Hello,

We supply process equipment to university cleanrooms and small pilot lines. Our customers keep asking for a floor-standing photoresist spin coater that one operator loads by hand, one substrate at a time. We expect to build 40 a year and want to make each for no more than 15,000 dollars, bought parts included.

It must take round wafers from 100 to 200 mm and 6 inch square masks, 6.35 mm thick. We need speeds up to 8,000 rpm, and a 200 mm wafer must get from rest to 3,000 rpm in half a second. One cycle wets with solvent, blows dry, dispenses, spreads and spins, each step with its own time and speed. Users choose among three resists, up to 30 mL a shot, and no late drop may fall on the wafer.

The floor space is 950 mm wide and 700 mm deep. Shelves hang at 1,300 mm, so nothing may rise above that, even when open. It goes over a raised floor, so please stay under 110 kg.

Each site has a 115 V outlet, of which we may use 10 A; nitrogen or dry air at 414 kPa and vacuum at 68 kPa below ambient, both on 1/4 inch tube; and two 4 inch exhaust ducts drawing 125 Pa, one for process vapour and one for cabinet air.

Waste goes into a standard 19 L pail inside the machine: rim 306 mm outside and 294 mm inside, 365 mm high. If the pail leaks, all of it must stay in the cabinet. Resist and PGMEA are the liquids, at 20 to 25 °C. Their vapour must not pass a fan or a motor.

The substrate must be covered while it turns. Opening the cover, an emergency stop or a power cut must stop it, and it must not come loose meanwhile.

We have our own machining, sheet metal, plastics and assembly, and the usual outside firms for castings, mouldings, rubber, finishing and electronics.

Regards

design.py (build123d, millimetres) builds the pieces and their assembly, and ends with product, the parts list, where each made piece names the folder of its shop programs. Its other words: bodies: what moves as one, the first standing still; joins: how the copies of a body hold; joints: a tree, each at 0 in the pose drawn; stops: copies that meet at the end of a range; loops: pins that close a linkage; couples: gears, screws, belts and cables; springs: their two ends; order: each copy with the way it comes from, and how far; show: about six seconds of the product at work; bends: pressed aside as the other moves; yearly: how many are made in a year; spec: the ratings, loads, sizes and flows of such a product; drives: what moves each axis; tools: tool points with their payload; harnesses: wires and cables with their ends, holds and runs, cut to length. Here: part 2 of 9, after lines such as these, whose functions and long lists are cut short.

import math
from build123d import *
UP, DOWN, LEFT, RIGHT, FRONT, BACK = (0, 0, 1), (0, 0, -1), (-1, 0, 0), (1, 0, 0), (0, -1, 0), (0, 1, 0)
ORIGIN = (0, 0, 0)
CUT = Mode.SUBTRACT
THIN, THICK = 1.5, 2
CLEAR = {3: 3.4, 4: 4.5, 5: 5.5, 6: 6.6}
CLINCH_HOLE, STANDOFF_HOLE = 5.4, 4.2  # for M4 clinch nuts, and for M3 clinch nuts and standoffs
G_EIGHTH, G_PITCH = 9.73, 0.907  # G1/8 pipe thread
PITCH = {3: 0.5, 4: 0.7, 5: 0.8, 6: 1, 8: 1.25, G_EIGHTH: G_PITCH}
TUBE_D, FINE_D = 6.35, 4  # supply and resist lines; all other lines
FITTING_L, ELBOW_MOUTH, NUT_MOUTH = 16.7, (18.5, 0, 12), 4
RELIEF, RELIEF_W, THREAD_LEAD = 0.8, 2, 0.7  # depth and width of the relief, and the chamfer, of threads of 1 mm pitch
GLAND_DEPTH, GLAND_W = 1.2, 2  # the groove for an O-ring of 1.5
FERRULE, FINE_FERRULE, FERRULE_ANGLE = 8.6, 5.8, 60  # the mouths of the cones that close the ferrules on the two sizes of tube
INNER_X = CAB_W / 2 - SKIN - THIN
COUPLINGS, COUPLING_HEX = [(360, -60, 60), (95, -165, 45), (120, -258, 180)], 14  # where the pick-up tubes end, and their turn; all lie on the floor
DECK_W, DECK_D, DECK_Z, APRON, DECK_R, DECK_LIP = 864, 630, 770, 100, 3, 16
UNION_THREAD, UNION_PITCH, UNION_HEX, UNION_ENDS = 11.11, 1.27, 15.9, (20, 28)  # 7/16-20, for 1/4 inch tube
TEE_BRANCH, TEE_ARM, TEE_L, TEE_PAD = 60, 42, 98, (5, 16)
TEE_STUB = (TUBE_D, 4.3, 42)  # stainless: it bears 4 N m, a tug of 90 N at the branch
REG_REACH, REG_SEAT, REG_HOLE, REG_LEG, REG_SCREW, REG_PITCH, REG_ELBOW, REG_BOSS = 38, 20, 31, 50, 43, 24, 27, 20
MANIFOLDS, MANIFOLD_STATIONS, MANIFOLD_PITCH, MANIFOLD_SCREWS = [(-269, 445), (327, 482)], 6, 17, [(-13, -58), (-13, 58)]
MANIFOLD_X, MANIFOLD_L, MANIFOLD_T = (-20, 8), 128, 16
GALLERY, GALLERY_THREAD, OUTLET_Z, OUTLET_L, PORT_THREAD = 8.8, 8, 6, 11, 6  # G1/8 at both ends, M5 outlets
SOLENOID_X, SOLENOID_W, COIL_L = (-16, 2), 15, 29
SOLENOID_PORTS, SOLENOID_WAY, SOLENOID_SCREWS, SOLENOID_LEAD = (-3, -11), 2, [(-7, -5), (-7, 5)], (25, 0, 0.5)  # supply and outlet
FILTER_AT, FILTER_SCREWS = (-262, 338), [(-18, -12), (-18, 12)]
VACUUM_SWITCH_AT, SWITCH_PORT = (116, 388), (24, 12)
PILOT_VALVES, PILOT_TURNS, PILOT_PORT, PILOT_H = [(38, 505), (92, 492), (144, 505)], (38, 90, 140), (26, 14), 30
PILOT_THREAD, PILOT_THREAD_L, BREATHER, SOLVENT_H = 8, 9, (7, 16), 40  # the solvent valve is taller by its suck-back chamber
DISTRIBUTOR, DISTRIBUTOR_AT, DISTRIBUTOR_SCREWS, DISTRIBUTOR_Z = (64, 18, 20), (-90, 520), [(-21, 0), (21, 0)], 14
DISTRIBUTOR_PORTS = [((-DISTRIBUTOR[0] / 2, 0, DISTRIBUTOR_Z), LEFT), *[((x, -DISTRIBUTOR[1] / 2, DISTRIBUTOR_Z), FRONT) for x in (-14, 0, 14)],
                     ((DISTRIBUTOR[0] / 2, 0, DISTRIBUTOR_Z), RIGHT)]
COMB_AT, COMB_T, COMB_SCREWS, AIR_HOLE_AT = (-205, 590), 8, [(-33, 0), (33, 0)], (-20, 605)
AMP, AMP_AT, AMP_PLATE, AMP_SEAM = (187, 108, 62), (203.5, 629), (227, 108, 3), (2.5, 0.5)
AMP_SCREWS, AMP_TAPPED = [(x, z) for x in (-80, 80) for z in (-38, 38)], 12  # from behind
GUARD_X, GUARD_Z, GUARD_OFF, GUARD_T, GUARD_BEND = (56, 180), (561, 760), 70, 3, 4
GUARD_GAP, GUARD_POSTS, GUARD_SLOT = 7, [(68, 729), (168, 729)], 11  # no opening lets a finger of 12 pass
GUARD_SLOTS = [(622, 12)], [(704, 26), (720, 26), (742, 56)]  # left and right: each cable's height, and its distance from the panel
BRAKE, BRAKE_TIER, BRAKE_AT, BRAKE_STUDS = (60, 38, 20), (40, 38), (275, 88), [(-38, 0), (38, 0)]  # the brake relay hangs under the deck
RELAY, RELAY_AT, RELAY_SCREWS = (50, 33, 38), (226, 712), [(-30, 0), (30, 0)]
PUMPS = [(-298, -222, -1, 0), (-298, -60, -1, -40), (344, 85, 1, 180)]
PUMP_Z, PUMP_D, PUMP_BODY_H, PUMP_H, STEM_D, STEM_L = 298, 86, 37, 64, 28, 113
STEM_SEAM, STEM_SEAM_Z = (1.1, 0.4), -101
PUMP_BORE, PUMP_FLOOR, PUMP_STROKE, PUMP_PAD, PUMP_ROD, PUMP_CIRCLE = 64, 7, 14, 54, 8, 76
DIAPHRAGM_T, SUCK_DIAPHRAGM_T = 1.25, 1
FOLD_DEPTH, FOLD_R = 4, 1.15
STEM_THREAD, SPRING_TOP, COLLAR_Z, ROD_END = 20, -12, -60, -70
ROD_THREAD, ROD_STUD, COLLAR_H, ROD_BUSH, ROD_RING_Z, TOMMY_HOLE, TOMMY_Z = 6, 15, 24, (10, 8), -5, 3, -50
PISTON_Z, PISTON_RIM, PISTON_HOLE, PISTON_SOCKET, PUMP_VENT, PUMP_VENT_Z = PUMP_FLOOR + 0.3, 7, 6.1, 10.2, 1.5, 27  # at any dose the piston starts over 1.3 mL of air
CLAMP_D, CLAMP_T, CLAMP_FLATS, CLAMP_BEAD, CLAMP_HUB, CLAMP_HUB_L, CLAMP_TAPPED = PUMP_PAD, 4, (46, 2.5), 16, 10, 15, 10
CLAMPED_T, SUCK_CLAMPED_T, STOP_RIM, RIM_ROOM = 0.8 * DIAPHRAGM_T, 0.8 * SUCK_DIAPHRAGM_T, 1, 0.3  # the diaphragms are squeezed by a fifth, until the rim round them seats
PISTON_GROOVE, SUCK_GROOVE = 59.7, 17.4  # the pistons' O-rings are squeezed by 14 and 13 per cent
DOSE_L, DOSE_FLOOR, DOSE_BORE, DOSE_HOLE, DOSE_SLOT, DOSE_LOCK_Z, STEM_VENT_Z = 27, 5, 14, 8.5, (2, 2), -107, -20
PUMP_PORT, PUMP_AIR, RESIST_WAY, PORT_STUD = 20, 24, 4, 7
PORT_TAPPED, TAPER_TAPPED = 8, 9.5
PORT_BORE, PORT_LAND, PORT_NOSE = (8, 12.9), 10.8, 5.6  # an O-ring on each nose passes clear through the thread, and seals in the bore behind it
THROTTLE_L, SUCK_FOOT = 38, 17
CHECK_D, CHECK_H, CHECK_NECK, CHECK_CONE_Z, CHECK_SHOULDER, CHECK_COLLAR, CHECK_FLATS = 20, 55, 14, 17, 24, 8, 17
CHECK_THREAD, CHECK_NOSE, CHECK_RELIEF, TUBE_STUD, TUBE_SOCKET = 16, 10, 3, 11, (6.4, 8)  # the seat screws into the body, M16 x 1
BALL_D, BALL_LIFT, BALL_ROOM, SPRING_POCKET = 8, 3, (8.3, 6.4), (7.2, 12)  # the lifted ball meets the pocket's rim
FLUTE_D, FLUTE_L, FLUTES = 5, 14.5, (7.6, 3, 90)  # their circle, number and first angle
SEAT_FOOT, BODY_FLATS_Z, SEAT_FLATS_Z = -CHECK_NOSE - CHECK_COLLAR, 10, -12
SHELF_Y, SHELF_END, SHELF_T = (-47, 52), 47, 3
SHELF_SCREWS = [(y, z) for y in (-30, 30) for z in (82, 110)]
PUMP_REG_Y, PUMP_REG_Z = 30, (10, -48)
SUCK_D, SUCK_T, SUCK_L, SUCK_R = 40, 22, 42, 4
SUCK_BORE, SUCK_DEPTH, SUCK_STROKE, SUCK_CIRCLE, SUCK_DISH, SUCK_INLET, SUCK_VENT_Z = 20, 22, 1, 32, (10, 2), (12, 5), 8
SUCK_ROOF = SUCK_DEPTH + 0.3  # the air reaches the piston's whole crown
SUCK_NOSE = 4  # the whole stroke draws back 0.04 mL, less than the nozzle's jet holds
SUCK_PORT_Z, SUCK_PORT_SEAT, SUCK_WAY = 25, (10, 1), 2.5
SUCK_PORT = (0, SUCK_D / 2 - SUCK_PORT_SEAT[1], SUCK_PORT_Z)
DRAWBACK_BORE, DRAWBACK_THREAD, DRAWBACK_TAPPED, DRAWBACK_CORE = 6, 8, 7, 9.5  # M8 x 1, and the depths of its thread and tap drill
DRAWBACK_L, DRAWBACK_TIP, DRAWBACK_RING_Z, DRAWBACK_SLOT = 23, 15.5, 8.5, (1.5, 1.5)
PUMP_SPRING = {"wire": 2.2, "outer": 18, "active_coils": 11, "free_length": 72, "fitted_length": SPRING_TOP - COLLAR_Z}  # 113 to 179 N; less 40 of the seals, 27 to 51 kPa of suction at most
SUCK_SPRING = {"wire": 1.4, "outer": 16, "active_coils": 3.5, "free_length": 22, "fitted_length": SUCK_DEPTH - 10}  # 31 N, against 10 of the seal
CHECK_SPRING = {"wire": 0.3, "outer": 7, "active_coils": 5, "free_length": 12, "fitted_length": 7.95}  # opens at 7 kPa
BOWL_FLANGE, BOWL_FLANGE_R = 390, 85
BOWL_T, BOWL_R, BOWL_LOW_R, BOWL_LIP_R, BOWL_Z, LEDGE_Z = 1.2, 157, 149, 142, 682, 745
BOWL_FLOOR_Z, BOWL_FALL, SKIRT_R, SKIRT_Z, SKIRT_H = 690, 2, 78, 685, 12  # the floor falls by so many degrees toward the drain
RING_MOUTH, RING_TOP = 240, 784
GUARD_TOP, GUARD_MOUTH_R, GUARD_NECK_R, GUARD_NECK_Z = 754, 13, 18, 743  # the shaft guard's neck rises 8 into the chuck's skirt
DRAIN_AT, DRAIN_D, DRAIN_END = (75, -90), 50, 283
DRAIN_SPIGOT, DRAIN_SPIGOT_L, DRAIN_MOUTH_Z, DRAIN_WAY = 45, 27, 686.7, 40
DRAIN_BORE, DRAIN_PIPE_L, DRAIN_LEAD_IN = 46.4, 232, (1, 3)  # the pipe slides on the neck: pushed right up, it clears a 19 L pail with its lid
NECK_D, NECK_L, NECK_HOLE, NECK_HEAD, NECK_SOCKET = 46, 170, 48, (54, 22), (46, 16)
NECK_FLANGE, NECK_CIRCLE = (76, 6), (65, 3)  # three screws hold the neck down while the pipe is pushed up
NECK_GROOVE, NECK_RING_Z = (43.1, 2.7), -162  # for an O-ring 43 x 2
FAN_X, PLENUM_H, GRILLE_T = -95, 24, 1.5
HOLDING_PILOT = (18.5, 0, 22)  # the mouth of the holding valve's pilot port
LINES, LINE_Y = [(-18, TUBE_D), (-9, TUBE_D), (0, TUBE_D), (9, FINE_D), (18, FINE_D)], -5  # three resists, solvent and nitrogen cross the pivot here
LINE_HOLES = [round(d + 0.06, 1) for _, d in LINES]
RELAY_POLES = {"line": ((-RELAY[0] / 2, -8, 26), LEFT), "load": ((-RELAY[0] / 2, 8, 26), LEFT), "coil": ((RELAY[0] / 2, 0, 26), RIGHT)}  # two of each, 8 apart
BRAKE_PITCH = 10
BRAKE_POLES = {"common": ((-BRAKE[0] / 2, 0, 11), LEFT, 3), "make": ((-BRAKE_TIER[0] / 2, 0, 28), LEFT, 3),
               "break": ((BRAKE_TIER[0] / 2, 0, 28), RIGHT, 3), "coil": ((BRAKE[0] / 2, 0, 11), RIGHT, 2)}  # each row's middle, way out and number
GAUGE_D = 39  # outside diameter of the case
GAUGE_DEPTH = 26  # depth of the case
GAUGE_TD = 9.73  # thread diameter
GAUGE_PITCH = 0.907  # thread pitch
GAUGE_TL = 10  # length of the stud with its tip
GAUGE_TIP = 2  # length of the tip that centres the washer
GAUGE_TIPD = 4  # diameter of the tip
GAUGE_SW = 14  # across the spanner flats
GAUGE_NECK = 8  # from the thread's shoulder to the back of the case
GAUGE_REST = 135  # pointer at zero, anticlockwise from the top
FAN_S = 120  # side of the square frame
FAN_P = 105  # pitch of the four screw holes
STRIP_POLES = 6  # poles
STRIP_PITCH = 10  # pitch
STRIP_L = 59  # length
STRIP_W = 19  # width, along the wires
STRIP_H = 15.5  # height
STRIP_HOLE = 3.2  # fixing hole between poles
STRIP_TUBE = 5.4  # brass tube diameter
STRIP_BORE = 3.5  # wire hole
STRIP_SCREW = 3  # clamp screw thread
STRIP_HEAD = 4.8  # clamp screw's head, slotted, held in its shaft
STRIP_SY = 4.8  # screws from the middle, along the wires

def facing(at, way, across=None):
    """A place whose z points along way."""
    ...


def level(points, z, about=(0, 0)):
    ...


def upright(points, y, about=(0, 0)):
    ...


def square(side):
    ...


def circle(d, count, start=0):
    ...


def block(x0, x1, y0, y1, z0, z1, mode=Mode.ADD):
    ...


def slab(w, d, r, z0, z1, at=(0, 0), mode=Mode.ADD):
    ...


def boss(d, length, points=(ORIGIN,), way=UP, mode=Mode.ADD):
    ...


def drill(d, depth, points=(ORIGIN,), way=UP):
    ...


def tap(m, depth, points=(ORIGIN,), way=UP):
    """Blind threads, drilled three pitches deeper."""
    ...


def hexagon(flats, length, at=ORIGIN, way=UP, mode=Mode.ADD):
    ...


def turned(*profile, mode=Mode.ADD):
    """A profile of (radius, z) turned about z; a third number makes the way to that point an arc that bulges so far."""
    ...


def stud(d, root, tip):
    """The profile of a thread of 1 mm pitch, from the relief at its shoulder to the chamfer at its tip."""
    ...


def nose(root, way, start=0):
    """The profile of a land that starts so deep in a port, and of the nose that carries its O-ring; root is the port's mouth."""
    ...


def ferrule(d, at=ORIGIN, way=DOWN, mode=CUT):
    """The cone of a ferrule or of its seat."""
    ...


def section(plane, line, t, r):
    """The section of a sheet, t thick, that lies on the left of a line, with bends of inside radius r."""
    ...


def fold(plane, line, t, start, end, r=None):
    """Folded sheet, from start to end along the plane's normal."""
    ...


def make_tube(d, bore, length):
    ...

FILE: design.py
def make_tube_nut(tube):
    """The ferrule, drawn with the nut, enters its seat at z = 0."""
    with BuildPart() as p:
        with Locations((0, 0, -9)):
            add(make_nut(tube + 0.25, 14.3, 9))
        turned((0, 0), (7, 0), (7, NUT_MOUTH - 0.6), (6.4, NUT_MOUTH), (0, NUT_MOUTH))
        drill(UNION_THREAD, 9, way=DOWN)
        ferrule(FERRULE, mode=Mode.ADD)
        drill(tube + 0.25, NUT_MOUTH + 9, [(0, 0, -9)])
    return p.part


def make_tee_stub():
    return make_tube(*TEE_STUB)


def make_supply_tee():
    """Its first nut grips the stub, which starts at z = 0; the branch points along x."""
    with BuildPart() as p:
        boss(11.5, TEE_L - 45, [(0, 0, 40)])
        boss(9.5, TEE_ARM, [(0, 0, TEE_BRANCH)], RIGHT)
        fillet(p.edges(Select.NEW), 1.2)
        with BuildSketch(Plane.XZ):  # spanner pads
            with Locations((0, TEE_BRANCH - 2)):
                RectangleRounded(*TEE_PAD, 1.5)
        extrude(amount=6.3, both=True)
        with Locations((0, 0, 27), (0, 0, TEE_L - 15)):
            add(make_nut(4.3, 16, 15))
        boss(12.5, 0.8, [(0, 0, z + 1.6 * k) for z, count in ((42.8, 3), (TEE_BRANCH + 10, 8)) for k in range(count)])  # the threads are drawn as rings
        boss(11, 0.5, [(7.5 + k, 0, TEE_BRANCH) for k in range(2)], RIGHT)
        for d, x, length in ((11, 9.5, TEE_ARM - 9.5), (14, 10, 15), (16.5, 25, 2.5), (14, TEE_ARM - 13, 12.5)):
            boss(d, length, [(x, 0, TEE_BRANCH)], RIGHT)
        boss(2.5, 12, [(TEE_ARM - 13, y, TEE_BRANCH + z) for y, z in circle(13.5, 6, 15)], RIGHT)  # the nut's ribs
        drill(4.3, TEE_L)
        drill(TUBE_D, TEE_STUB[2])
        drill(4.3, TEE_ARM, [(0, 0, TEE_BRANCH)], RIGHT)
    return p.part


def make_regulator_bracket():
    """The regulator's neck goes up through the origin; the leg stands at +y."""
    with BuildPart() as p:
        fold(Plane.YZ, [(-21, 0), (REG_REACH, 0), (REG_REACH, REG_LEG)], THICK, -20, 20)
        fillet(p.edges().filter_by(Axis.Z).group_by(Axis.Y)[0], 15)
        drill(REG_HOLE, THICK)
        block(-4, 4, REG_ELBOW - 5, REG_REACH, 0, 9, CUT)  # lets a tube pass
        drill(CLEAR[4], THICK, [(side * REG_PITCH / 2, REG_REACH, REG_SCREW) for side in (-1, 1)], FRONT)
    return p.part


def make_regulator():
    """The ports lie on z = 0, the gauge's toward -y."""
    with BuildPart() as p:
        turned((0, -12), (16, -12), (19, -9), (19, REG_SEAT), (15, REG_SEAT), (15, 32), (13, 34), (13, 42), (14, 42), (13.5, 66), (11.5, 68), (0, 68))
        drill(3, 22, level(circle(29, 12, 15), 46))  # the knob's flutes; it turns, but is drawn with the body
        boss(16, REG_BOSS, way=FRONT)
        drill(G_EIGHTH, 11, [(0, -REG_BOSS, 0)], BACK)
        boss(9, 2 * REG_ELBOW, [(-REG_ELBOW, 0, 0)], RIGHT)
        boss(10, 23, [(side * REG_ELBOW, 0, -6) for side in (-1, 1)])
        drill(4, 12, [(side * REG_ELBOW, 0, 5) for side in (-1, 1)])
    return p.part


def make_regulator_nut():
    with BuildPart() as p:
        boss(37, 7)
        drill(30, 7)
        drill(3, 7, level(circle(38, 12, 15), 0))
    return p.part


def make_gauge_stem():
    down, up = (Align.CENTER, Align.CENTER, Align.MAX), (Align.CENTER, Align.CENTER, Align.MIN)
    with BuildPart() as stem:
        Box(GAUGE_SW, GAUGE_SW, GAUGE_NECK, align=up)  # the spanner flats
        Cylinder(GAUGE_TD / 2, GAUGE_TL - GAUGE_TIP, align=down)
        chamfer(stem.edges().group_by(Axis.Z)[0], GAUGE_PITCH / 2)
        Cylinder(GAUGE_TIPD / 2, GAUGE_TL, align=down)
        Cylinder(GAUGE_TIPD / 4, GAUGE_TL + 2, align=down, mode=Mode.SUBTRACT)
    return stem.part


def make_gauge_case():
    up = (Align.CENTER, Align.CENTER, Align.MIN)
    with BuildPart() as case:
        with Locations((0, 0, GAUGE_NECK)):
            Cylinder(GAUGE_D / 2 - 1, GAUGE_DEPTH, align=up)
        fillet(case.edges().group_by(Axis.Z)[0], 2)
        with Locations((0, 0, GAUGE_NECK + GAUGE_DEPTH - 6)):
            Cylinder(GAUGE_D / 2, 6, align=up)  # the ring that holds the window
        fillet(case.edges().group_by(Axis.Z)[-1], 0.9)
        with Locations((0, 0, GAUGE_NECK + GAUGE_DEPTH - 5)):
            Cylinder(GAUGE_D / 2 - 2.5, 5, align=up, mode=Mode.SUBTRACT)
    return case.part


def make_gauge_dial():
    with BuildPart() as dial:
        with BuildSketch(Plane.XY.offset(GAUGE_NECK + GAUGE_DEPTH - 5)):
            Circle(GAUGE_D / 2 - 2.6)
            with PolarLocations(GAUGE_D * 0.385, 51, -45, 270, endpoint=True):
                Rectangle(GAUGE_D * 0.03, GAUGE_D * 0.005, mode=Mode.SUBTRACT)
            with PolarLocations(GAUGE_D * 0.37, 11, -45, 270, endpoint=True):
                Rectangle(GAUGE_D * 0.06, GAUGE_D * 0.012, mode=Mode.SUBTRACT)
        extrude(amount=0.5)
    return dial.part


def make_gauge_pointer():
    with BuildPart() as pointer:
        with BuildSketch(Plane.XY.offset(GAUGE_NECK + GAUGE_DEPTH - 4.3)):
            Circle(GAUGE_D * 0.05)
            with Locations(Location((0, 0, 0), (0, 0, GAUGE_REST))):
                Polygon((-GAUGE_D * 0.025, -GAUGE_D * 0.13), (GAUGE_D * 0.025, -GAUGE_D * 0.13), (GAUGE_D * 0.004, GAUGE_D * 0.36), (-GAUGE_D * 0.004, GAUGE_D * 0.36), align=None)
        extrude(amount=0.5)
    return pointer.part


STATIONS = [(k - (MANIFOLD_STATIONS - 1) / 2) * MANIFOLD_PITCH for k in range(MANIFOLD_STATIONS)]


def make_valve_manifold():
    """Its back lies on z = 0. The gallery runs along y and feeds each valve, whose outlet leaves toward -x."""
    end, outlets = MANIFOLD_L / 2, [(MANIFOLD_X[0], y, OUTLET_Z) for y in STATIONS]
    with BuildPart() as p:
        block(*MANIFOLD_X, -end, end, 0, MANIFOLD_T)
        for side in (-1, 1):
            for d, depth in ((GALLERY, end), (G_EIGHTH, GALLERY_THREAD)):
                drill(d, depth, [(0, side * end, MANIFOLD_T / 2)], (0, -side, 0))
        drill(5 - PITCH[5], OUTLET_L, outlets, RIGHT)
        drill(5, PORT_THREAD, outlets, RIGHT)
        drill(SOLENOID_WAY, MANIFOLD_T - OUTLET_Z - 1, [(x, y, MANIFOLD_T) for x in SOLENOID_PORTS for y in STATIONS], DOWN)
        tap(3, 6, [q for y in STATIONS for q in level(SOLENOID_SCREWS, MANIFOLD_T, (0, y))], DOWN)
        drill(CLEAR[4], MANIFOLD_T, level(MANIFOLD_SCREWS, 0))
    return p.part


def make_solenoid_valve():
    """Its gasket lies on z = 0; at rest the outlet is vented through the coil's core."""
    y = SOLENOID_W / 2
    with BuildPart() as p:
        block(*SOLENOID_X, -y, y, 0, SOLENOID_W)
        boss(SOLENOID_W - 1, COIL_L, [(SOLENOID_X[1], 0, y)], RIGHT)
        chamfer(p.edges().group_by(Axis.X)[-1], 0.8)
        drill(SOLENOID_WAY, 4, [(x, 0, 0) for x in SOLENOID_PORTS])
        drill(SOLENOID_WAY, 4, [(SOLENOID_X[1] + COIL_L, 0, y)], LEFT)
        drill(CLEAR[3], SOLENOID_W, level(SOLENOID_SCREWS, 0))
    return p.part


def make_push_in_fitting(thread, flats, bore=2.5):
    with BuildPart() as p:
        turned((bore / 2, -4), (thread / 2, -4), (thread / 2, 0), (4.9, 0), (4.9, 14.5), (3.2, 14.5), (3.2, 15.5), (4.5, 15.5), (4.5, FITTING_L), (2, FITTING_L), (2, 4), (bore / 2, 4))
        hexagon(flats, 4)
        drill(bore, 4)
    return p.part


def make_solvent_filter():
    """Its lug lies on z = 0; the can stands along y."""
    with BuildPart() as p:
        boss(56, 62, [(0, -34, 40)], BACK)
        fillet(p.edges().filter_by(GeomType.CIRCLE), 6)
        boss(60, 8, [(0, -26, 40)], BACK)
        block(-25, -11, -18, 20, 0, 24)
        hexagon(14, 18, (0, 28, 48), BACK)
        hexagon(14, 18, (0, -34, 48), FRONT)
        drill(FINE_D, 12, [(0, 34, 48), (0, -52, 48)], BACK)
        drill(4, 9, level(FILTER_SCREWS, 0))
    return p.part


def make_elbow(thread, bore=2.5):
    reach, _, high = ELBOW_MOUTH
    with BuildPart() as p:
        boss(thread, 4, way=DOWN)
        hexagon(round(thread) + 3, 4)
        boss(10.5, high + 2, [(0, 0, 4)])
        boss(9.5, reach, [(0, 0, high)], RIGHT)
        drill(bore, high + 5, [(0, 0, -4)])
        drill(FINE_D, reach + 2, [ELBOW_MOUTH], LEFT)
    return p.part


def make_holding_valve():
    """A throttle elbow whose check valve lets air out of the cylinder only while its pilot port has pressure."""
    reach, _, high = HOLDING_PILOT
    with BuildPart() as p:
        add(make_elbow(G_EIGHTH))
        boss(10.5, 10, [(0, 0, high - 4)])
        boss(9.5, reach, [(0, 0, high)], RIGHT)
        drill(FINE_D, reach, [HOLDING_PILOT], LEFT)
    return p.part


def make_port_plug(thread):
    with BuildPart() as p:
        boss(thread, 4, way=DOWN)
        hexagon(round(thread) + 3, 3.5)
    return p.part


def make_gas_distributor():
    """Five M5 ports on one gallery."""
    w, h, t = DISTRIBUTOR
    with BuildPart() as p:
        slab(w, h, 2, 0, t)
        drill(5 - PITCH[5], w, [(-w / 2, 0, DISTRIBUTOR_Z)], RIGHT)
        for mouth, way in DISTRIBUTOR_PORTS:
            tap(5, PORT_THREAD, [mouth], tuple(-Vector(way)))
        tap(4, 7, level(DISTRIBUTOR_SCREWS, 0))
    return p.part


def line_holes(depth, y, z):
    for (x, _), d in zip(LINES, LINE_HOLES):
        drill(d, depth, [(x, y, z)])


def make_tube_comb():
    with BuildPart() as p:
        slab(80, 20, 3, 0, COMB_T)
        line_holes(COMB_T, 0, 0)
        drill(CLEAR[4], COMB_T, level(COMB_SCREWS, 0))
    return p.part


def make_pressure_switch():
    reach, high = SWITCH_PORT
    with BuildPart() as p:
        turned((0, 0), (15, 0), (15, 22), (12, 26), (0, 26))
        boss(9, 2 * reach, [(reach, 0, high)], LEFT)
        drill(FINE_D, 2 * reach, [(reach, 0, high)], LEFT)
        drill(4, 8)
    return p.part


def make_switch_contact():
    with BuildPart() as p:
        block(-10, 10, 2, 24, 26, 34)
        for x in (-5, 5):
            block(x - 2.4, x + 2.4, 24, 31, 29.6, 30.4)
    return p.part


def make_pilot_valve():
    """The line passes along x; pilot air enters on top."""
    reach, high = PILOT_PORT
    with BuildPart() as p:
        turned((0, 0), (14, 0), (14, 25), (13, 26), (7, 26), (7, PILOT_H), (0, PILOT_H))
        boss(3, 1.2, level(circle(21, 4, 10), 26))
        boss(PILOT_THREAD, 2 * reach, [(reach, 0, high)], LEFT)
        drill(FINE_D, 2 * reach, [(reach, 0, high)], LEFT)
        for side in (-1, 1):
            ferrule(FINE_FERRULE, (side * reach, 0, high), (-side, 0, 0))
        drill(FINE_D, 9, [(0, 0, PILOT_H)], DOWN)
        drill(4, 8)
    return p.part


def make_solvent_valve():
    """Pilot air opens it. As it shuts, the chamber on top draws the solvent back into the nozzle."""
    with BuildPart() as p:
        add(make_pilot_valve())
        turned((0, 20), (12.5, 20), (12.5, SOLVENT_H - 4), (7, SOLVENT_H - 4), (7, SOLVENT_H), (0, SOLVENT_H))
        drill(FINE_D, 9, [(0, 0, SOLVENT_H)], DOWN)
    return p.part


def make_vacuum_valve():
    """At rest it is open. Pilot air shuts it, and vents the chuck through the breather in its third port."""
    with BuildPart() as p:
        add(make_pilot_valve())
        boss(BREATHER[0], 4, [(0, BREATHER[1], PILOT_PORT[1])], FRONT)
        drill(2.5, 6, [(0, BREATHER[1], PILOT_PORT[1])], FRONT)
    return p.part


def make_pilot_valve_nut():
    """The ferrule, drawn with the nut, enters its seat at z = 0."""
    with BuildPart() as p:
        turned((0, -PILOT_THREAD_L), (5.5, -PILOT_THREAD_L), (5.5, NUT_MOUTH - 1), (4.5, NUT_MOUTH), (0, NUT_MOUTH))
        boss(2, PILOT_THREAD_L + 2, level(circle(10.5, 6, 15), -PILOT_THREAD_L))
        drill(PILOT_THREAD, PILOT_THREAD_L, way=DOWN)
        ferrule(FINE_FERRULE, mode=Mode.ADD)
        drill(FINE_D, NUT_MOUTH + PILOT_THREAD_L, [(0, 0, -PILOT_THREAD_L)])
    return p.part


def make_amplifier_plate():
    w, h, t = AMP_PLATE
    with BuildPart() as p:
        slab(w, h, 3, 0, t)
        drill(CLEAR[4], t, level(AMP_SCREWS, 0))
    return p.part


def make_servo_amplifier():
    """Its base lies on z = 0; signal and motor terminals face -y."""
    w, h, d = AMP
    with BuildPart() as p:
        block(-w / 2, w / 2, -h / 2, h / 2, 0, d)
        fillet(p.edges().filter_by(Axis.X).group_by(Axis.Z)[-1], 2.5)
        with Locations(*[(side * (w / 2 - AMP_SEAM[0]), 0, d) for side in (-1, 1)]):  # the seams between cover and ends
            Box(AMP_SEAM[1], h, 2 * AMP_SEAM[1], mode=CUT)
        drill(4, AMP_TAPPED, level(AMP_SCREWS, 0))
        block(-3, 38, -h / 2 - 3, -h / 2, 19, 25)  # 16-pin signal header
        block(-22, -9, -h / 2 - 3, -h / 2, 19, 25)  # encoder header
        block(-70, -36, -h / 2 - 6, -h / 2, 22, 36)  # motor terminals
        block(-w / 2 - 4, -w / 2, 14, 26, 16, 40)  # mains terminals
    return p.part


def make_terminal_guard():
    """The rear panel's inner face is y = 0. With panel, deck and amplifier it shuts in the mains terminals; it goes on over the cables."""
    (x0, x1), (z0, z1), y, bend = GUARD_X, GUARD_Z, -GUARD_OFF - GUARD_T, GUARD_BEND + GUARD_T
    over_amplifier = AMP_AT[1] + AMP[1] / 2 + GUARD_T
    with BuildPart() as p:
        fold(Plane.YZ, [(y, z1), (y, z0), (-GUARD_GAP, z0)], GUARD_T, x0 + bend, x1, GUARD_BEND)
        block(x1 - bend, x1, y, 0, over_amplifier - GUARD_T, z1, CUT)  # bend relief
        fold(Plane.XY, [(x0, -GUARD_GAP), (x0, y), (x0 + 2 * bend, y)], GUARD_T, z0 + bend, z1, GUARD_BEND)
        fold(Plane.XY, [(x1 - 2 * bend, y), (x1, y), (x1, -GUARD_GAP)], GUARD_T, over_amplifier, z1, GUARD_BEND)
        for x, slots in zip((x0, x1 - GUARD_T), GUARD_SLOTS):
            with BuildSketch(Plane.YZ.offset(x)):
                for z, reach in slots:
                    with Locations((0, z)):
                        SlotCenterToCenter(2 * reach, GUARD_SLOT)
            extrude(amount=GUARD_T, mode=CUT)
        drill(CLEAR[4], GUARD_T, upright(GUARD_POSTS, y), BACK)
    return p.part


def make_guard_standoff():
    with BuildPart() as p:
        hexagon(7, GUARD_OFF)
        boss(4, 6, way=DOWN)
        drill(4, 10, [(0, 0, GUARD_OFF)], DOWN)
    return p.part


def make_terminal_strip():
    mid = 1.2 + STRIP_TUBE / 2
    with BuildPart() as housing:
        with BuildSketch():
            Rectangle(STRIP_L - 2, STRIP_HOLE + 2.4)  # the web that joins the poles
        extrude(amount=2.5)
        with GridLocations(STRIP_PITCH, 1, STRIP_POLES, 1):
            Box(STRIP_PITCH - 1, STRIP_W, mid + STRIP_TUBE / 2 + 0.8, align=(Align.CENTER, Align.CENTER, Align.MIN))
            with Locations((0, -STRIP_SY), (0, STRIP_SY)):
                Cylinder(STRIP_HEAD / 2 + 1.05, STRIP_H, align=(Align.CENTER, Align.CENTER, Align.MIN))
        with GridLocations(STRIP_PITCH, 1, STRIP_POLES - 1, 1):
            Cylinder(STRIP_HOLE / 2, 3 * STRIP_H, mode=Mode.SUBTRACT)  # for the fixing screws, whose heads sit between the towers
        with GridLocations(STRIP_PITCH, 1, STRIP_POLES, 1):
            with Locations(Location((0, 0, mid), (90, 0, 0))):
                Cylinder(STRIP_TUBE / 2 + 0.03, STRIP_W + 1, mode=Mode.SUBTRACT)
            with Locations((0, -STRIP_SY, mid), (0, STRIP_SY, mid)):
                Cylinder(STRIP_SCREW / 2 + 0.5, STRIP_H, align=(Align.CENTER, Align.CENTER, Align.MIN), mode=Mode.SUBTRACT)
            with Locations((0, -STRIP_SY, mid + STRIP_TUBE / 2), (0, STRIP_SY, mid + STRIP_TUBE / 2)):
                Cylinder(STRIP_HEAD / 2 + 0.25, STRIP_H, align=(Align.CENTER, Align.CENTER, Align.MIN), mode=Mode.SUBTRACT)  # room for the head to come down
    return housing.part


def make_terminal_tubes():
    with BuildPart() as tubes:
        with GridLocations(STRIP_PITCH, 1, STRIP_POLES, 1):
            with Locations(Location((0, 0, 1.2 + STRIP_TUBE / 2), (90, 0, 0))):
                Cylinder(STRIP_TUBE / 2, STRIP_W - 4)
                Cylinder(STRIP_BORE / 2, STRIP_W, mode=Mode.SUBTRACT)
            with Locations((0, -STRIP_SY, 1.2 + STRIP_TUBE / 2), (0, STRIP_SY, 1.2 + STRIP_TUBE / 2)):
                Cylinder(STRIP_SCREW / 2 + 0.03, STRIP_H, align=(Align.CENTER, Align.CENTER, Align.MIN), mode=Mode.SUBTRACT)
    return tubes.part


def make_terminal_screws():
    tip = 1.2 + STRIP_TUBE / 2 + STRIP_BORE / 2
    with BuildPart() as screws:
        with GridLocations(STRIP_PITCH, 1, STRIP_POLES, 1):
            with Locations((0, -STRIP_SY, tip), (0, STRIP_SY, tip)):
                Cylinder(STRIP_SCREW / 2, STRIP_H - 1.5 - tip, align=(Align.CENTER, Align.CENTER, Align.MIN))
            with Locations((0, -STRIP_SY, STRIP_H - 1.5), (0, STRIP_SY, STRIP_H - 1.5)):
                Cylinder(STRIP_HEAD / 2, 0.7 * STRIP_SCREW, align=(Align.CENTER, Align.CENTER, Align.MAX))
                Box(STRIP_HEAD + 1, 0.8, 1.8, mode=Mode.SUBTRACT)
    return screws.part


def make_power_relay():
    """Its flange lies on z = 0; the screw terminals are shrouded."""
    w, h, d = RELAY
    with BuildPart() as p:
        slab(w, h, 1.5, 0, d)
        slab(w + 18, 14, 3, 0, THICK)
        drill(CLEAR[4], THICK, level(RELAY_SCREWS, 0))
        for (x, y, z), (side, _, _) in RELAY_POLES.values():
            drill(4, 8, [(x, y + off, z) for off in (-4, 4)], (-side, 0, 0))
            drill(5, 5, [(x - 5 * side, y + off, d) for off in (-4, 4)], DOWN)
    return p.part


def brake_poles(row):
    (x, y, z), _, count = BRAKE_POLES[row]
    return [(x, y + (k - (count - 1) / 2) * BRAKE_PITCH, z) for k in range(count)]


def make_brake_relay():
    """Its flange lies on z = 0. With current it gives the motor to the amplifier; without, it lays the motor's phases on the link."""
    w, h, d = BRAKE
    with BuildPart() as p:
        slab(w, h, 1.5, 0, d)
        slab(BRAKE_TIER[0], h, 1.5, d, BRAKE_TIER[1])
        slab(w + 28, 14, 3, 0, THICK)
        drill(CLEAR[4], THICK, level(BRAKE_STUDS, 0))
        for row, (_, (side, _, _), _) in BRAKE_POLES.items():
            drill(4, 8, brake_poles(row), (-side, 0, 0))
            drill(5, 6, [(x - 5 * side, y, z + 4) for x, y, z in brake_poles(row)])
    return p.part


def make_brake_link():
    """An insulated comb that joins the relay's three break contacts."""
    (x, _, z), _, _ = BRAKE_POLES["break"]
    with BuildPart() as p:
        block(x, x + 5, -BRAKE_PITCH - 4, BRAKE_PITCH + 4, z - 3, z + 3)
        boss(4, 7, brake_poles("break"), LEFT)
    return p.part


def make_cord_gland():
    with BuildPart() as p:
        turned((0, -8), (8, -8), (8, 0), (7.6, 0), (7.6, 5.5), (10.6, 5.5), (10.6, 19), (7.6, 25), (0, 25))
        hexagon(19, 3.5)
        drill(8.5, 33, [(0, 0, -8)])
    return p.part


def make_fuse_holder():
    with BuildPart() as p:
        turned((0, -32), (5, -32), (5, -10), (6, -10), (6, 0), (8, 0), (8, 3), (6.5, 3), (6, 11), (0, 11))
    return p.part


# ---------------------------------------------------------------- resist pumps

def pump_regulator_screws(x):
    heights = (PUMP_REG_Z[0] + REG_SEAT + THICK - REG_SCREW, PUMP_REG_Z[1] - REG_SEAT - THICK + REG_SCREW)
    return [(x, PUMP_REG_Y + side * REG_PITCH / 2, z) for z in heights for side in (-1, 1)]


def make_pump_shelf(x, side):
    """The pump stands on the origin; one leg goes up the wall, the other down for the regulators."""
    wall, end, t = side * INNER_X - x, -side * SHELF_END, SHELF_T
    with BuildPart() as p:
        fold(Plane.XZ, [(end + side * t, -36), (end + side * t, -t), (wall, -t), (wall, 120)][::side], t, -SHELF_Y[1], -SHELF_Y[0])
        drill(STEM_D + 1, t, way=DOWN)
        drill(13, t, [(0, PUMP_AIR, 0)], DOWN)
        drill(CLEAR[4], t, level(circle(PUMP_CIRCLE, 2, 90), 0), DOWN)
        drill(CLEAR[4], t, [(wall, y, z) for y, z in SHELF_SCREWS], (-side, 0, 0))
        drill(CLINCH_HOLE, t, pump_regulator_screws(end), (side, 0, 0))
    return p.part


def make_left_pump_shelf():
    return make_pump_shelf(PUMPS[0][0], -1)


def make_right_pump_shelf():
    return make_pump_shelf(PUMPS[2][0], 1)


PAD_Z = PUMP_BODY_H - PUMP_STROKE / 2


def make_pump_body():
    r, bore, thread = PUMP_D / 2, PUMP_BORE / 2, STEM_THREAD / 2
    gland = thread - RELIEF + GLAND_DEPTH
    with BuildPart() as p:
        turned((gland + 0.2, 0), (r - 1.5, 0), (r, 1.5), (r, PUMP_BODY_H - 0.3), (r - 0.3, PUMP_BODY_H), (bore + 1.5, PUMP_BODY_H), (bore, PUMP_BODY_H - 2), (bore, PUMP_FLOOR),
               (thread, PUMP_FLOOR), (thread, GLAND_W), (gland, GLAND_W), (gland, 0.4))
        tap(4, 12, level(circle(PUMP_CIRCLE, 6), PUMP_BODY_H), DOWN)
        tap(4, 10, level(circle(PUMP_CIRCLE, 2, 90), 0))
        drill(5, PUMP_FLOOR, [(0, PUMP_AIR, 0)])  # M5 air port
        drill(PUMP_VENT, r, [(0, 0, PUMP_VENT_Z)], BACK)  # vents the room under the diaphragm and tells of a leak
    return p.part


def stop_rim(r, z, t):
    """The profile of the rim round a diaphragm that is clamped to t under z."""
    return [(r - STOP_RIM, z), (r - STOP_RIM, z - t), (r - 0.2, z - t), (r, z - t + 0.2)]


def make_pump_head():
    """The diaphragm's clamp stays just under the chamber's roof at the end of the longest stroke."""
    r, z, roof = PUMP_D / 2, PUMP_BODY_H + CLAMPED_T, PAD_Z + PUMP_STROKE + DIAPHRAGM_T + CLAMP_T + 0.5
    ports = [(0, side * PUMP_PORT, PUMP_H) for side in (-1, 1)]
    with BuildPart() as p:
        turned((0, roof), (PUMP_PAD / 2 + 2, roof), (PUMP_BORE / 2 + 1, z), *stop_rim(r, z, CLAMPED_T), (r, PUMP_H - 1.5), (r - 1.5, PUMP_H), (0, PUMP_H))
        drill(CLEAR[4], PUMP_H, level(circle(PUMP_CIRCLE, 6), 0))
        tap(G_EIGHTH, PORT_TAPPED, ports, DOWN)
        drill(*PORT_BORE, ports, DOWN)
        drill(4, PUMP_H, ports, DOWN)
    return p.part


def diaphragm_line():
    pad, bore, low = PUMP_PAD / 2, PUMP_BORE / 2, PAD_Z - FOLD_DEPTH
    return [(CLAMP_HUB / 2, PAD_Z), (pad, PAD_Z), (pad, low), (bore, low), (bore, PUMP_BODY_H), (PUMP_D / 2 - STOP_RIM - RIM_ROOM, PUMP_BODY_H)]


def make_pump_diaphragm():
    with BuildPart() as p:
        revolve(section(Plane.XZ, diaphragm_line(), DIAPHRAGM_T, FOLD_R), Axis.Z)
        drill(CLEAR[4], PUMP_H, level(circle(PUMP_CIRCLE, 6), 0))
    return p.part

def make_diaphragm_clamp():
    """The piston's pad is z = 0. It is held by its flats while the rod draws its hub down onto the piston; only the bead squeezes the diaphragm.

    It covers the whole pad, so that suction can't lift the diaphragm off it.
    """
    r, top, bead, hub = CLAMP_D / 2, DIAPHRAGM_T + CLAMP_T, CLAMP_BEAD / 2, CLAMP_HUB / 2
    with BuildPart() as p:
        turned((0, top), (r - 0.5, top), (r, top - 0.5), (r, DIAPHRAGM_T + 0.5), (r - 1.5, DIAPHRAGM_T), (bead + 0.5, DIAPHRAGM_T), (bead, CLAMPED_T), (hub, CLAMPED_T),
               (hub, 0.5 - CLAMP_HUB_L), (hub - 0.5, -CLAMP_HUB_L), (0, -CLAMP_HUB_L))
        tap(ROD_THREAD, CLAMP_TAPPED, [(0, 0, -CLAMP_HUB_L)])
        spanner_flats(top - CLAMP_FLATS[1], top, CLAMP_FLATS[0])
    return p.part


def make_pump_piston():
    r, pad, ring, rim = PUMP_BORE / 2 - 0.1, PUMP_PAD / 2, PISTON_Z + PISTON_RIM / 2, PISTON_Z + PISTON_RIM
    with BuildPart() as p:
        turned((0, PISTON_Z), (r - 0.5, PISTON_Z), (r, PISTON_Z + 0.5), (r, ring - 1.7), (PISTON_GROOVE / 2, ring - 1.7), (PISTON_GROOVE / 2, ring + 1.7), (r, ring + 1.7),
               (r, rim - 0.5), (r - 0.5, rim), (pad, rim), (pad, PAD_Z - 1.5), (pad - 1.5, PAD_Z), (0, PAD_Z))  # the groove takes an O-ring 59 x 2.5
        drill(PISTON_HOLE, PAD_Z)  # the rod's stud is locked and sealed here with thread locker
        drill(PISTON_SOCKET, CLAMP_HUB_L, [(0, 0, PAD_Z)], DOWN)
    return p.part


def make_pump_rod():
    r, top = PUMP_ROD / 2 - 0.02, PISTON_Z + ROD_STUD
    with BuildPart() as p:
        turned((0, ROD_END), *stud(ROD_THREAD, COLLAR_Z, ROD_END)[::-1], (r - 0.4, COLLAR_Z), (r, COLLAR_Z + 1), (r, PISTON_Z), *stud(ROD_THREAD, PISTON_Z, top), (0, top))
        drill(TOMMY_HOLE, PUMP_ROD, [(0, -PUMP_ROD / 2, TOMMY_Z)], BACK)
    return p.part


def make_pump_stem():
    """Its nose stands proud of the body's floor, and the piston rests on it."""
    r, thread, rod, bush, seat = STEM_D / 2, STEM_THREAD / 2, PUMP_ROD / 2 + 0.1, ROD_BUSH[0] / 2, PUMP_FLOOR - ROD_BUSH[1]
    seam, low, high = r - STEM_SEAM[1], STEM_SEAM_Z, STEM_SEAM_Z + STEM_SEAM[0]
    with BuildPart() as p:
        turned((bush + 0.3, PISTON_Z), *stud(STEM_THREAD, 0, PISTON_Z)[::-1], (r, 0), (r, high), (seam, high), (seam, low), (r, low), (r, 1 - STEM_L), (r - 1, -STEM_L), (thread, -STEM_L),
               (thread, ROD_END), (thread - 0.5, ROD_END), (thread - 0.5, SPRING_TOP), (rod, SPRING_TOP), (rod, seat), (bush, seat), (bush, PISTON_Z - 0.8))
        drill(PUMP_ROD + 2 * GLAND_DEPTH, GLAND_W, [(0, 0, ROD_RING_Z - GLAND_W / 2)])
        drill(3, r, [(0, 0, STEM_VENT_Z)], BACK)  # vents the spring's room and takes a pin spanner
        drill(4, r, [(0, 0, DOSE_LOCK_Z)], BACK)  # M4
    return p.part


def make_spring(wire, outer, fitted_length, **_):
    return make_tube(outer, outer - 2 * wire, fitted_length)  # the coils are drawn as a tube


def make_pump_spring():
    return make_spring(**PUMP_SPRING)


def make_spring_collar():
    r = PUMP_SPRING["outer"] / 2
    with BuildPart() as p:
        turned((0, 0), (r - 0.3, 0), (r, -0.3), (r, 0.5 - COLLAR_H), (r - 0.5, -COLLAR_H), (0, -COLLAR_H))
        drill(ROD_THREAD, COLLAR_H, way=DOWN)  # M6 for the rod and for the stroke screw, both with thread locker
        drill(2.5, 6, level(circle(12, 2), -COLLAR_H))  # for a pin spanner
    return p.part


def make_dose_screw():
    """A cup, open downward, with its top on z = 0. The stroke screw's head rises against its floor, which ends the dose."""
    r, (wide, deep) = STEM_THREAD / 2, DOSE_SLOT
    with BuildPart() as p:
        turned((0, 0), (r - 1, 0), (r, -1), (r, 1 - DOSE_L), (r - 1, -DOSE_L), (0, -DOSE_L))
        drill(DOSE_BORE, DOSE_L - DOSE_FLOOR, [(0, 0, -DOSE_L)])
        drill(DOSE_HOLE, DOSE_FLOOR, way=DOWN)
        block(-r, r, -wide / 2, wide / 2, -DOSE_L, deep - DOSE_L, CUT)
    return p.part


def make_dose_lock_screw():
    """Its nylon tip ends on z = 0."""
    with BuildPart() as p:
        turned((0, 0), (1, 0), (1, 0.6), (1.6, 0.6), (2, 1), (2, 4), (0, 4))
        hexagon(2, 1.5, (0, 0, 4), DOWN, CUT)
    return p.part


def make_pump_throttle():
    """One knurled sleeve meters the air in, for a dose at 1 mL/s; the other meters it out, for a refill at 0.5 mL/s and under 20 kPa of suction."""
    with BuildPart() as p:
        boss(5, 4, way=DOWN)
        hexagon(10, 4)
        boss(9.8, THROTTLE_L)
        boss(12, 9, [(0, 0, 7), (0, 0, 18)])
        drill(2.5, THROTTLE_L, [(0, 0, -4)])
        drill(FINE_D, 12, [(0, 0, THROTTLE_L)], DOWN)
    return p.part


def spanner_flats(z0, z1, flats=CHECK_FLATS):
    for side in (-1, 1):
        block(-flats, flats, side * flats / 2, side * flats, z0, z1, CUT)


def make_valve_body(*tail):
    """The seat's nose seals on z = 0. Three lands guide the ball; resist passes between them and under the spring, toward +z. tail: the profile over its shoulder."""
    r, way, thread, neck = CHECK_D / 2, RESIST_WAY / 2, CHECK_THREAD / 2, CHECK_NECK / 2
    with BuildPart() as p:
        turned((way, 0), (thread, 0), (thread, -CHECK_NOSE), (r, -CHECK_NOSE), (r, CHECK_CONE_Z), (neck, CHECK_SHOULDER), *tail, (way, tail[-1][1]))
        drill(CHECK_THREAD + 0.3, CHECK_RELIEF, way=DOWN)
        drill(*BALL_ROOM)
        drill(*SPRING_POCKET)
        drill(FLUTE_D, FLUTE_L, level(circle(*FLUTES), 0))
        spanner_flats(BODY_FLATS_Z, CHECK_SHOULDER)
    return p.part


def port_stud(root, way):
    """The profile of a G1/8 stud with its nose."""
    return [*stud(G_EIGHTH, root, root + way * PORT_STUD), *nose(root, way, PORT_STUD)]


def make_check_valve_body():
    return make_valve_body(*port_stud(CHECK_SHOULDER, 1))


def make_outlet_valve_body():
    """The suck-back valve is plugged onto its spigot, at any angle."""
    return make_valve_body(*nose(CHECK_SHOULDER, 1))


def make_valve_seat(*tail):
    """Its nose seals on z = 0; tail: the profile under its collar."""
    r, way, collar = CHECK_D / 2, RESIST_WAY / 2, -CHECK_NOSE - 0.2
    with BuildPart() as p:
        turned((way, way - BALL_D / 2), (BALL_D / 2, 0), *stud(CHECK_THREAD, collar, 0)[::-1], (r, collar), (r, SEAT_FOOT), *tail, (way, tail[-1][1]))
        spanner_flats(SEAT_FOOT, SEAT_FLATS_Z)
    return p.part


def make_inlet_valve_seat():
    """It takes the pick-up tube under a compression nut, 7/16-20."""
    tip = SEAT_FOOT - TUBE_STUD
    with BuildPart() as p:
        add(make_valve_seat(*stud(UNION_THREAD, SEAT_FOOT, tip)))
        drill(*TUBE_SOCKET, [(0, 0, tip)])
        ferrule(FERRULE, (0, 0, tip), UP)
    return p.part


def make_outlet_valve_seat():
    neck, shoulder = CHECK_NECK / 2, CHECK_SHOULDER - CHECK_H
    return make_valve_seat((neck, SEAT_FOOT), (neck, shoulder), *port_stud(shoulder, -1))


def make_check_valve_spring():
    return make_spring(**CHECK_SPRING)


def make_check_ball():
    with BuildPart() as p:
        Sphere(BALL_D / 2)
    return p.part


def make_liquid_fitting():
    with BuildPart() as p:
        boss(G_EIGHTH, 30, [(0, 0, -8)])
        hexagon(13, 6)
        hexagon(13, 14, (0, 0, 12))
        drill(4, 34, [(0, 0, -8)])
        drill(TUBE_D, 12, [(0, 0, 14)])
    return p.part


def make_bottle_coupling():
    with BuildPart() as p:
        boss(10, 34)
        for z in (0, 22):
            hexagon(COUPLING_HEX, 12, (0, 0, z))
        drill(4, 34)
        drill(TUBE_D, 12, [ORIGIN, (0, 0, 22)])
    return p.part


def make_suck_back_body():
    """The diaphragm lies on z = 0; resist passes along y."""
    middle = -SUCK_T / 2
    with BuildPart() as p:
        slab(SUCK_D, SUCK_D, SUCK_R, -SUCK_T, 0)
        turned((0, 0), (SUCK_DISH[0] / 2, 0), (SUCK_DISH[0] / 2 - SUCK_DISH[1], -SUCK_DISH[1]), (0, -SUCK_DISH[1]), mode=CUT)
        drill(3, SUCK_T / 2, way=DOWN)
        drill(4, SUCK_D, [(0, -SUCK_D / 2, middle)], BACK)
        drill(*PORT_BORE, [(0, -SUCK_D / 2, middle)], BACK)
        tap(G_EIGHTH, TAPER_TAPPED, [(0, SUCK_D / 2, middle)], FRONT)  # the fitting's taper thread seals in it
        drill(CLEAR[3], SUCK_T, level(circle(SUCK_CIRCLE, 4, 45), 0), DOWN)
    return p.part


def suck_back_place(turn):
    """On its pump."""
    return Pos(0, PUMP_PORT, PUMP_H + CHECK_H + SUCK_D / 2) * Rot(0, 0, turn) * facing((SUCK_T / 2, 0, 0), RIGHT)


def foot_screw(turn):
    """That screw of the pump's head which holds the foot of the suck-back plate."""
    foot = (suck_back_place(turn) * Pos(0, 0, -SUCK_T - SUCK_FOOT)).position
    return min(level(circle(PUMP_CIRCLE, 6), PUMP_H), key=lambda q: (Vector(q) - foot).length)


def foot_holes():
    """One for each pump, in the valve's frame."""
    return [point_of(suck_back_place(turn).inverse(), foot_screw(turn)) for *_, turn in PUMPS]


def make_suck_back_plate():
    """It spreads the screws' load over the body, which would creep under their heads, and stands on the pump's head, so that the check valve carries no load."""
    r, low = SUCK_D / 2, -CHECK_H - SUCK_D / 2
    with BuildPart() as p:
        fold(Plane.YZ, [(r, -SUCK_T), (low, -SUCK_T), (low, -SUCK_T - SUCK_FOOT)], THICK, -r, r)
        fillet(p.edges().filter_by(Axis.Z).group_by(Axis.Y)[-1] + p.edges().filter_by(Axis.Y).group_by(Axis.Z)[0], SUCK_R)
        drill(CLEAR[3], THICK, level(circle(SUCK_CIRCLE, 4, 45), -SUCK_T), DOWN)
        drill(CLEAR[4], THICK, foot_holes(), BACK)
    return p.part


def make_suck_back_diaphragm():
    with BuildPart() as p:
        boss(SUCK_D - 2 * (STOP_RIM + RIM_ROOM), SUCK_DIAPHRAGM_T)
        drill(CLEAR[3], SUCK_DIAPHRAGM_T, level(circle(SUCK_CIRCLE, 4, 45), 0))
    return p.part


def make_suck_back_cylinder():
    """Air enters from above, into the room round the drawback screw."""
    r, bore, seal, core, (seat, sunk) = SUCK_D / 2, SUCK_BORE / 2, DRAWBACK_BORE / 2, (DRAWBACK_THREAD - 1) / 2, SUCK_PORT_SEAT
    with BuildPart() as p:
        turned((12, 0), *stop_rim(r, 0, SUCK_CLAMPED_T), (r, SUCK_L - 2), (r - 2, SUCK_L), (core, SUCK_L), (core, SUCK_L - DRAWBACK_CORE), (seal, SUCK_L - DRAWBACK_CORE - 0.3),
               (seal, SUCK_ROOF), (bore, SUCK_ROOF), (bore, THICK + 1), (bore + 0.5, THICK), (12, THICK))
        drill(*SUCK_INLET, [(0, 0, SUCK_DEPTH)])
        drill(DRAWBACK_THREAD, DRAWBACK_TAPPED, [(0, 0, SUCK_L)], DOWN)
        drill(seat, sunk, [SUCK_PORT], BACK)
        tap(5, PORT_THREAD, [SUCK_PORT], FRONT)
        drill(SUCK_WAY, r - sunk, [SUCK_PORT], FRONT)
        tap(3, 9, level(circle(SUCK_CIRCLE, 4, 45), 0))
        drill(1.5, r, [(0, 0, SUCK_VENT_Z)], FRONT)  # vents the spring's room
    return p.part


def make_drawback_screw():
    """Its tip, on z = 0, stops the piston's return, and so sets how far the resist is drawn back into the nozzle. Its O-ring keeps the setting."""
    r, tip, (wide, deep) = DRAWBACK_THREAD / 2, DRAWBACK_BORE / 2 - 0.05, DRAWBACK_SLOT
    gland, low, high = DRAWBACK_BORE / 2 - GLAND_DEPTH, DRAWBACK_RING_Z - GLAND_W / 2, DRAWBACK_RING_Z + GLAND_W / 2
    with BuildPart() as p:
        turned((0, 0), (tip - 0.4, 0), (tip, 1), (tip, low), (gland, low), (gland, high), (tip, high), (tip, DRAWBACK_TIP), (r - THREAD_LEAD, DRAWBACK_TIP),
               (r, DRAWBACK_TIP + THREAD_LEAD), (r, DRAWBACK_L - THREAD_LEAD), (r - THREAD_LEAD, DRAWBACK_L), (0, DRAWBACK_L))
        block(-r, r, -wide / 2, wide / 2, DRAWBACK_L - deep, DRAWBACK_L, CUT)
    return p.part


def make_suck_back_throttle():
    """One needle meters the air in; the other meters it out, and so sets how gently the resist is drawn back."""
    with BuildPart() as p:
        add(make_elbow(5))
        for way in (UP, LEFT):
            boss(5, 5, [Vector(0, 0, ELBOW_MOUTH[2]) + Vector(way) * 4.5], way)
    return p.part


def make_spring_seat():
    return make_tube(23.8, SUCK_NOSE + 0.5, THICK)


def make_suck_back_spring():
    return make_spring(**SUCK_SPRING)


def make_suck_back_piston():
    r, z, tip = SUCK_BORE / 2 - 0.05, SUCK_DEPTH, SUCK_NOSE / 2
    with BuildPart() as p:
        turned((0, 0), (tip - 0.5, 0), (tip, 0.5), (tip, 2 + SUCK_STROKE), (6, 2 + SUCK_STROKE), (6, z - 8), (r, z - 8), (r, z - 5), (SUCK_GROOVE / 2, z - 5), (SUCK_GROOVE / 2, z - 3),
               (r, z - 3), (r, z - 0.5), (r - 0.5, z), (0, z))
    return p.part


# ---------------------------------------------------------------- bowl

def bowl_wall():
    """The lip's underside is z = 0; the ledge carries the splash ring."""
    ledge = LEDGE_Z - BOWL_Z - BOWL_T
    return section(Plane.XZ, [(BOWL_LIP_R, 0), (BOWL_LOW_R, 0), (BOWL_LOW_R, ledge), (BOWL_R, ledge), (BOWL_R, DECK_Z + THICK - BOWL_Z)], BOWL_T, 1.5)


def make_bowl():
    with BuildPart() as p:
        revolve(bowl_wall(), Axis.Z)
    return p.part


def make_bowl_floor():
    """It falls toward +x."""
    with BuildPart() as p:
        boss(2 * (BOWL_LOW_R - BOWL_T), THIN)
        drill(2 * (SKIRT_R + BOWL_T) + 0.15, THIN)
        drill(DRAIN_SPIGOT + 0.1, THIN, [(round(math.hypot(*DRAIN_AT), 1), 0, 0)])
    return p.part


def make_bowl_flange():
    with BuildPart() as p:
        slab(BOWL_FLANGE, BOWL_FLANGE, BOWL_FLANGE_R, 0, THICK)
        drill(2 * BOWL_R, THICK)
    return p.part


def shaft_guard_wall():
    top = GUARD_TOP - SKIRT_Z - BOWL_T
    return section(Plane.XZ, [(GUARD_MOUTH_R, top), (GUARD_NECK_R, top), (GUARD_NECK_R, GUARD_NECK_Z - SKIRT_Z), (SKIRT_R, SKIRT_H), (SKIRT_R, 0)], BOWL_T, 3)


def make_shaft_guard():
    with BuildPart() as p:
        revolve(shaft_guard_wall(), Axis.Z)
    return p.part


def splash_ring_wall():
    r, top = BOWL_R - 2.8, RING_TOP - LEDGE_Z
    return section(Plane.XZ, [(r, 0), (r, top - 17), (RING_MOUTH / 2 + 7, top), (RING_MOUTH / 2, top)], BOWL_T, 4)


def make_splash_ring():
    with BuildPart() as p:
        revolve(splash_ring_wall(), Axis.Z)
    return p.part


def make_drain_spigot():
    return make_tube(DRAIN_SPIGOT, DRAIN_SPIGOT - 2 * THIN, DRAIN_SPIGOT_L)


def make_drain_neck():
    """Its flange is screwed to the drive plate, at z = 0; the bowl's spigot slips into the socket."""
    r, way, head, socket, groove = NECK_D / 2, DRAIN_WAY / 2, NECK_HEAD[0] / 2, NECK_SOCKET[0] / 2, NECK_GROOVE[0] / 2
    top, low, high = NECK_HEAD[1], NECK_RING_Z - NECK_GROOVE[1] / 2, NECK_RING_Z + NECK_GROOVE[1] / 2
    rim, t = NECK_FLANGE[0] / 2, NECK_FLANGE[1]
    with BuildPart() as p:
        turned((way, -NECK_L), (r - 1, -NECK_L), (r, 2 - NECK_L), (r, low), (groove, low), (groove, high), (r, high), (r, 0), (rim, 0), (rim, t), (head, t), (head, top),
               (socket + 2, top), (socket, top - 3), (socket, top - NECK_SOCKET[1]), (way + 0.3, top - NECK_SOCKET[1] - 3), (way, top - NECK_SOCKET[1] - 3))
        drill(CLEAR[4], t, level(circle(*NECK_CIRCLE), 0))
    return p.part


def make_drain_pipe():
    r, bore, (wide, deep) = DRAIN_D / 2, DRAIN_BORE / 2, DRAIN_LEAD_IN
    with BuildPart() as p:
        turned((bore, 0), (r, 0), (r, DRAIN_PIPE_L), (bore + wide, DRAIN_PIPE_L), (bore, DRAIN_PIPE_L - deep))
    return p.part


def make_fan_plenum():
    with BuildPart() as p:
        slab(FAN_S, FAN_S, 6, 0, PLENUM_H)
        drill(FAN_S - 6, PLENUM_H)
        drill(CLEAR[4], PLENUM_H, level(square(FAN_P), 0))
    return p.part
